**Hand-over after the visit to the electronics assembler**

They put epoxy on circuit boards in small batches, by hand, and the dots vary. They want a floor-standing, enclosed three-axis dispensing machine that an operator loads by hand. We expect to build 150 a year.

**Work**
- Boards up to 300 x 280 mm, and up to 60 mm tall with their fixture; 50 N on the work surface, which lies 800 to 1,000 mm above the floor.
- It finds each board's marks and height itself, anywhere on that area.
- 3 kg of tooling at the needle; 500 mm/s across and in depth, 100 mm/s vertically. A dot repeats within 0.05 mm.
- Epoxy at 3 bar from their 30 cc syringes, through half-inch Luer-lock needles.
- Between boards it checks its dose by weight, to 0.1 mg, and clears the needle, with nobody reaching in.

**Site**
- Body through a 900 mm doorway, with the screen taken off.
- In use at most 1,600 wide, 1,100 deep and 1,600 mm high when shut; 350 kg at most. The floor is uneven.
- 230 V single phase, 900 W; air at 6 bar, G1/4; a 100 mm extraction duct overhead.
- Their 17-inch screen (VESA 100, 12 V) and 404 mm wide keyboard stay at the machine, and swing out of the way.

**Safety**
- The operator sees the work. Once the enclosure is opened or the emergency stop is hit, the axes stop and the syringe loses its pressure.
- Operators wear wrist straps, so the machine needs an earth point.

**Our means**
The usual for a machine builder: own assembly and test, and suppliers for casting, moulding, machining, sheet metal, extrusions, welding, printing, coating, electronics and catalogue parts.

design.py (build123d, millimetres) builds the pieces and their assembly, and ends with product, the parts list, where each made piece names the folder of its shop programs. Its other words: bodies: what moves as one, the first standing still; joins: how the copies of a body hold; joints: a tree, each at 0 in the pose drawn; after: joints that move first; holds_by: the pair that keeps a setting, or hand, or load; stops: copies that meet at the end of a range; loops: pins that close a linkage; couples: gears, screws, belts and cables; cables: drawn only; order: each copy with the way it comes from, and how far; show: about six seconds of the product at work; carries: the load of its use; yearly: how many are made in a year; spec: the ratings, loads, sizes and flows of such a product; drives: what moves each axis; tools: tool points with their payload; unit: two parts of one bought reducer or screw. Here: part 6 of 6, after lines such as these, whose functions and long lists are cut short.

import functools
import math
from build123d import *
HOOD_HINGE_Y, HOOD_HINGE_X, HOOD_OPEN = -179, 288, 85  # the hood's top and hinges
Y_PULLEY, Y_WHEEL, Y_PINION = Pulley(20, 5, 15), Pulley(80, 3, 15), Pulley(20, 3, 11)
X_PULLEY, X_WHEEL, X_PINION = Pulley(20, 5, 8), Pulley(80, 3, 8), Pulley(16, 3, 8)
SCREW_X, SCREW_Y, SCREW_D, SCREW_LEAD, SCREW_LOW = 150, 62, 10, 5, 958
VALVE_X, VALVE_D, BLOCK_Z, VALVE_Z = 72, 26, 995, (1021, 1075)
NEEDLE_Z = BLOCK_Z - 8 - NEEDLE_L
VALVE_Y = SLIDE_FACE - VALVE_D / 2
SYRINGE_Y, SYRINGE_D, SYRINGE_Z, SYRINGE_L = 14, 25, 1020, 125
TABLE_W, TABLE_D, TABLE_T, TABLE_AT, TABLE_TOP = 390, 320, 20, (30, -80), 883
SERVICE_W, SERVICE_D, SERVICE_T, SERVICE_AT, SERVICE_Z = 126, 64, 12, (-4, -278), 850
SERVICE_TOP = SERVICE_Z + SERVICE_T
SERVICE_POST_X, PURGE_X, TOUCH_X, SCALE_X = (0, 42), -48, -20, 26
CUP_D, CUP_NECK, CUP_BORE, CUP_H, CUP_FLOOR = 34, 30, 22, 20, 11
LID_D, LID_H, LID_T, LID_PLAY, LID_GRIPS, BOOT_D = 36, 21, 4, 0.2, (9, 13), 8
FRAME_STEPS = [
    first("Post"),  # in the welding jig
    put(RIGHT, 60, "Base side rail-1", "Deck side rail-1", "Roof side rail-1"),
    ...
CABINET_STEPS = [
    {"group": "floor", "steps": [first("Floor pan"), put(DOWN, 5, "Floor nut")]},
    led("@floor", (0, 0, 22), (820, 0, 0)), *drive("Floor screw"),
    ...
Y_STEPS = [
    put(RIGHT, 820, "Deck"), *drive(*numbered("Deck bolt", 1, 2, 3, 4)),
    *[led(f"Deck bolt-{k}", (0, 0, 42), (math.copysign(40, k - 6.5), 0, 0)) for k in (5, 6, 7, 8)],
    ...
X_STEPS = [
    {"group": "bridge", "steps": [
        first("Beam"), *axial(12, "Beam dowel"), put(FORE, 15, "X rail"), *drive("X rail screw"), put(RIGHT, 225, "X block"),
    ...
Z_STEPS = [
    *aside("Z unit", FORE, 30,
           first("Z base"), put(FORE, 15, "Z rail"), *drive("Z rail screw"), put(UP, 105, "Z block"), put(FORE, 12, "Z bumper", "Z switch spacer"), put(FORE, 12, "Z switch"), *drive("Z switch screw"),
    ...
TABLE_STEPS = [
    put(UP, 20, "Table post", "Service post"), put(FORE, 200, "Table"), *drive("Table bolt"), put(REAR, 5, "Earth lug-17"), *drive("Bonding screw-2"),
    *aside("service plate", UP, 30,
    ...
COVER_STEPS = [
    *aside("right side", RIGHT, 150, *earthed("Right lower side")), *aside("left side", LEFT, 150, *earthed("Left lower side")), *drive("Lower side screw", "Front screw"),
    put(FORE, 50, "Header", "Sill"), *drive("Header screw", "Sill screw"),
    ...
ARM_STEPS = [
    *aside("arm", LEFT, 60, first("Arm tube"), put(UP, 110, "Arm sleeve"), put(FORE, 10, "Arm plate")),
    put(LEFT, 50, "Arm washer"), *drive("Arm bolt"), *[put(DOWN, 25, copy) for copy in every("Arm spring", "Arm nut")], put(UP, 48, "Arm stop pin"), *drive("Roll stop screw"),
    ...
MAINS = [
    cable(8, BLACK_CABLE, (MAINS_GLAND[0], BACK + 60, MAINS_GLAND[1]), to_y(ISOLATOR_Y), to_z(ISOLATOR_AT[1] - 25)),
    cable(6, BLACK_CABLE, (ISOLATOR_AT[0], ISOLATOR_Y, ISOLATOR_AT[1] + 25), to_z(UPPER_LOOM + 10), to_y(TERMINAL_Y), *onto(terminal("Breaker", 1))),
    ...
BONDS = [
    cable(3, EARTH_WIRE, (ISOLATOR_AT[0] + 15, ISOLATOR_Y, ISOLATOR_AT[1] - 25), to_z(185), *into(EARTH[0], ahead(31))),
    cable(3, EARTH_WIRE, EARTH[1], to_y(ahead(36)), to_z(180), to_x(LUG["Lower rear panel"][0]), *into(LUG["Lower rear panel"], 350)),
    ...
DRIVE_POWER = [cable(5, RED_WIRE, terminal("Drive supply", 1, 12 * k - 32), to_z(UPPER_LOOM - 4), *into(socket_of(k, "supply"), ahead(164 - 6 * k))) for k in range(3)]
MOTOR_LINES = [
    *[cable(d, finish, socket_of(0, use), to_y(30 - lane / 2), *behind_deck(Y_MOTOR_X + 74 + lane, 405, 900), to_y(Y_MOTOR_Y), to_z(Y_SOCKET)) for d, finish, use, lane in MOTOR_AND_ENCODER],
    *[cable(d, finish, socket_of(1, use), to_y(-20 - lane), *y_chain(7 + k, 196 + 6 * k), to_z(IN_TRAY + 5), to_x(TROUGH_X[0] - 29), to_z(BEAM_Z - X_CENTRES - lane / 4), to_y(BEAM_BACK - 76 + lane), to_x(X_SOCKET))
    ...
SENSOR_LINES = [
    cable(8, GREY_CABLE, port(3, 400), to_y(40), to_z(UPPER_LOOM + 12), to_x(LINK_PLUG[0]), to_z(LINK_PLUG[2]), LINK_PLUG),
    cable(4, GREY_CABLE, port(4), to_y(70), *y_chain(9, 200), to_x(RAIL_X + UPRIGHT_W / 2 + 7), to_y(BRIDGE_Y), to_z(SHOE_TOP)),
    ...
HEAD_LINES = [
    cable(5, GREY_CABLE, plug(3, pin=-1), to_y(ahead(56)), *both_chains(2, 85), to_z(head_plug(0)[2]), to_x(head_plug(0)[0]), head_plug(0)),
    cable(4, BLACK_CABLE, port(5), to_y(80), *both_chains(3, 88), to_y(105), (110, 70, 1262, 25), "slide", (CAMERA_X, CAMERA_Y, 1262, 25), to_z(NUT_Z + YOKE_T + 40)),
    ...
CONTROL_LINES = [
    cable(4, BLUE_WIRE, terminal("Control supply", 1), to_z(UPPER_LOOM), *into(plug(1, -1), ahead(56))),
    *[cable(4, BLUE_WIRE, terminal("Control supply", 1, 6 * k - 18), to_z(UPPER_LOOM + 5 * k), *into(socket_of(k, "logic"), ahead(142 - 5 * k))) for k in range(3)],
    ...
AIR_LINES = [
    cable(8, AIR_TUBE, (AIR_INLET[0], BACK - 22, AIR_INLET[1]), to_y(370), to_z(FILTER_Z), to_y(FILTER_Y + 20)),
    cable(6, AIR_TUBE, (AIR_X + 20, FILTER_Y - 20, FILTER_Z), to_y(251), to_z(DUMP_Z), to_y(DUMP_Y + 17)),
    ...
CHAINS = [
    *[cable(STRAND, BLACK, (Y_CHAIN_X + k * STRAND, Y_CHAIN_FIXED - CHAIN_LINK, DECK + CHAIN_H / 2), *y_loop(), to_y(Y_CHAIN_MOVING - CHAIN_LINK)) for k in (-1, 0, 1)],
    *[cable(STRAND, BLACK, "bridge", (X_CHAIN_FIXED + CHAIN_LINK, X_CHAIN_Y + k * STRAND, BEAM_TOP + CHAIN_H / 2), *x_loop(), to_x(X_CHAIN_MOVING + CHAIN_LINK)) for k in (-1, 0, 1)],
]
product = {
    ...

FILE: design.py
    "couples": [  # the long belts are clamped to bridge and carriage: one turn of a pulley is 100 of travel
        {"follows": "y shaft", "drive": "y", "ratio": -360 / (Y_PULLEY.teeth * Y_PULLEY.pitch), "between": ["Y pulley-1", "Belt clamp-1"], "belt": "Y belt-1"},
        {"follows": "y rotor", "drive": "y shaft", "between": ["Y pinion-1", "Y wheel-1"], "belt": "Y stage belt-1"},
        {"follows": "right idler", "drive": "y shaft", "between": ["Idler-1", "Y pulley-1"], "belt": "Y belt-1"},
        {"follows": "left idler", "drive": "y shaft", "between": ["Idler-2", "Y pulley-2"], "belt": "Y belt-2"},
        {"follows": "x shaft", "drive": "x", "ratio": 360 / (X_PULLEY.teeth * X_PULLEY.pitch), "between": ["X pulley-1", "Belt clamp-3"], "belt": "X belt-1"},
        {"follows": "x rotor", "drive": "x shaft", "between": ["X pinion-1", "X wheel-1"], "belt": "X stage belt-1"},
        {"follows": "x idler", "drive": "x shaft", "between": ["Idler-3", "X pulley-1"], "belt": "X belt-1"},
        {"follows": "z screw", "drive": "z", "ratio": -360 / SCREW_LEAD, "between": ["Ball screw-1", "Ball nut-1"], "unit": True},
    ],
    # Forces: motor torque x 4 (Y) or 5 (X) x 0.9 over the pulleys' pitch radius of 15.9; on Z, torque x 2 pi x 0.9 over the lead.
    # The amplifiers hold peak torque to 2.2 times the rated on Y and X, for the belts' sake, and to 3 times on Z.
    "drives": [
        {"joint": "y", "by": ["Y motor-1", "Y rotor-1"], "rated": 144, "peak": 325, "speed": 500},
        {"joint": "x", "by": ["X motor-1", "X rotor-1"], "rated": 90, "peak": 200, "speed": 500},
        {"joint": "z", "by": ["Z motor-1", "Z rotor-1"], "rated": 180, "peak": 540, "speed": 100, "brake": True},
    ],
    "tools": [{"on": "Needle-1", "at": [VALVE_X, VALVE_Y, NEEDLE_Z], "payload_kg": 3}],
    "carries": [{"on": ["Table-1"], "newtons": 50}],
    # Supply rails
    #   230 V 10 A: gland, isolator, breaker with residual-current trip, filter, terminal row; from there the control supply, the computer and, through the contactor, the drive supply (MAINS).
    #   No mains lead leaves the lower cabinet: the monitor runs on 12 V 2.5 A from the computer.
    #   Earth bar: terminal row, frame, door, lower sides, lower rear panel, fascia, deck and table, wrist strap; hood, roof, upper sides and upper rear panel from the frame (BONDS).
    #   48 V 10 A: drive supply, three amplifiers of 6 A rated and 18 A peak (DRIVE_POWER, 1.5 mm2).
    #   24 V 5 A: control supply, safety relay, the amplifiers' logic, IO board and, through the head's trunk, the head board (CONTROL_LINES).
    #   Air, 6 bar: inlet, filter, dump valve, air switch, two regulators, manifold; from there syringe, valve solenoid and ejector (AIR_LINES).
    # What drives or reads each part
    #   Y motor (5.5 A, 12 A peak), X motor (2.8 A, 6.2 A), Z motor (1.4 A, 4.2 A) and their encoders: amplifiers 1, 2 and 3 (MOTOR_LINES), commanded by the computer's motion card.
    #   Z brake (24 V 0.25 A): the brake output of amplifier 3, on a pair in the motor's cable; it closes when torque goes off.
    #   X and Y read heads: the motion card's encoder inputs and 5 V, each on its own screened RS-422 cable. Weigh scale: RS-232 and 12 V from the computer (SENSOR_LINES).
    #   X, Y and Z switches, probe and needle sensor: through the IO board's opto-couplers, each on a wire of its own to a limit or capture input of the motion card.
    #   Camera: vision card. Probe, ring light, Z switch, valve solenoid: head board, then its trunk to the IO board (HEAD_LINES).
    #   Emergency stop and hood switch: two channels of the safety relay. At once it drops the dump valve and has the axes braked; 0.1 s later it opens both
    #   safe-torque-off channels of each amplifier and the contactor, whose mirror contact lies in the reset loop with Start's second contact (CONTROL_LINES).
    #   Start, stop, pressure display, low-air and vacuum switches: IO board's inputs. Solenoids, pilot lamp, work lamp: its outputs. Both fans: its fused 24 V (CONTROL_LINES).
    #   The solenoids' outputs are off at power-up, while Stop is pressed, and 45 ms after the motion card's last watchdog pulse.
    #   Monitor, keyboard and its touchpad: video, 12 V and USB from the computer, through the roof's gland (CONTROL_LINES).
    "cables": [*MAINS, *BONDS, *DRIVE_POWER, *MOTOR_LINES, *SENSOR_LINES, *HEAD_LINES, *CONTROL_LINES, *AIR_LINES, *CHAINS],
    "order": [*FRAME_STEPS, *CABINET_STEPS, *Y_STEPS, *X_STEPS, *Z_STEPS, *TABLE_STEPS, *COVER_STEPS, *ARM_STEPS],
    "show": [
        {"move": {"y": SERVICE_AT[1] - VALVE_Y, "x": PURGE_X - VALVE_X}, "seconds": 1.0},
        {"move": {"z": SERVICE_TOP + CUP_FLOOR + LID_H - 2 - NEEDLE_Z}, "seconds": 0.6},
        {"move": {"z": -30}, "seconds": 0.4},
        {"move": {"y": -240, "x": -210}, "seconds": 0.6},
        {"move": {"z": TABLE_TOP + 2 - NEEDLE_Z}, "seconds": 0.5},
        {"move": {"x": 80}, "seconds": 0.9, "steady": True},
        {"move": {"y": -20}, "seconds": 0.8, "steady": True},
        {"move": {"x": -210}, "seconds": 0.9, "steady": True},
        {"move": {"z": 0}, "seconds": 0.6},
        {"move": {"x": 0, "y": 0, "hood": HOOD_OPEN}, "seconds": 1.2},
    ],
    "spec": {
        "grams": 270000,
        "volts": 230,
        "watts": 900,
        "mates": [["Air inlet-1", "G1/4"], ["Monitor carrier-1", "VESA 100"]],
        "flows": [{"of": "epoxy", "bar": 3, "in": [VALVE_X, SYRINGE_Y, SYRINGE_Z + SYRINGE_L + 24], "out": [VALVE_X, VALVE_Y, NEEDLE_Z + 1], "bore": 0.4}],
    },
}
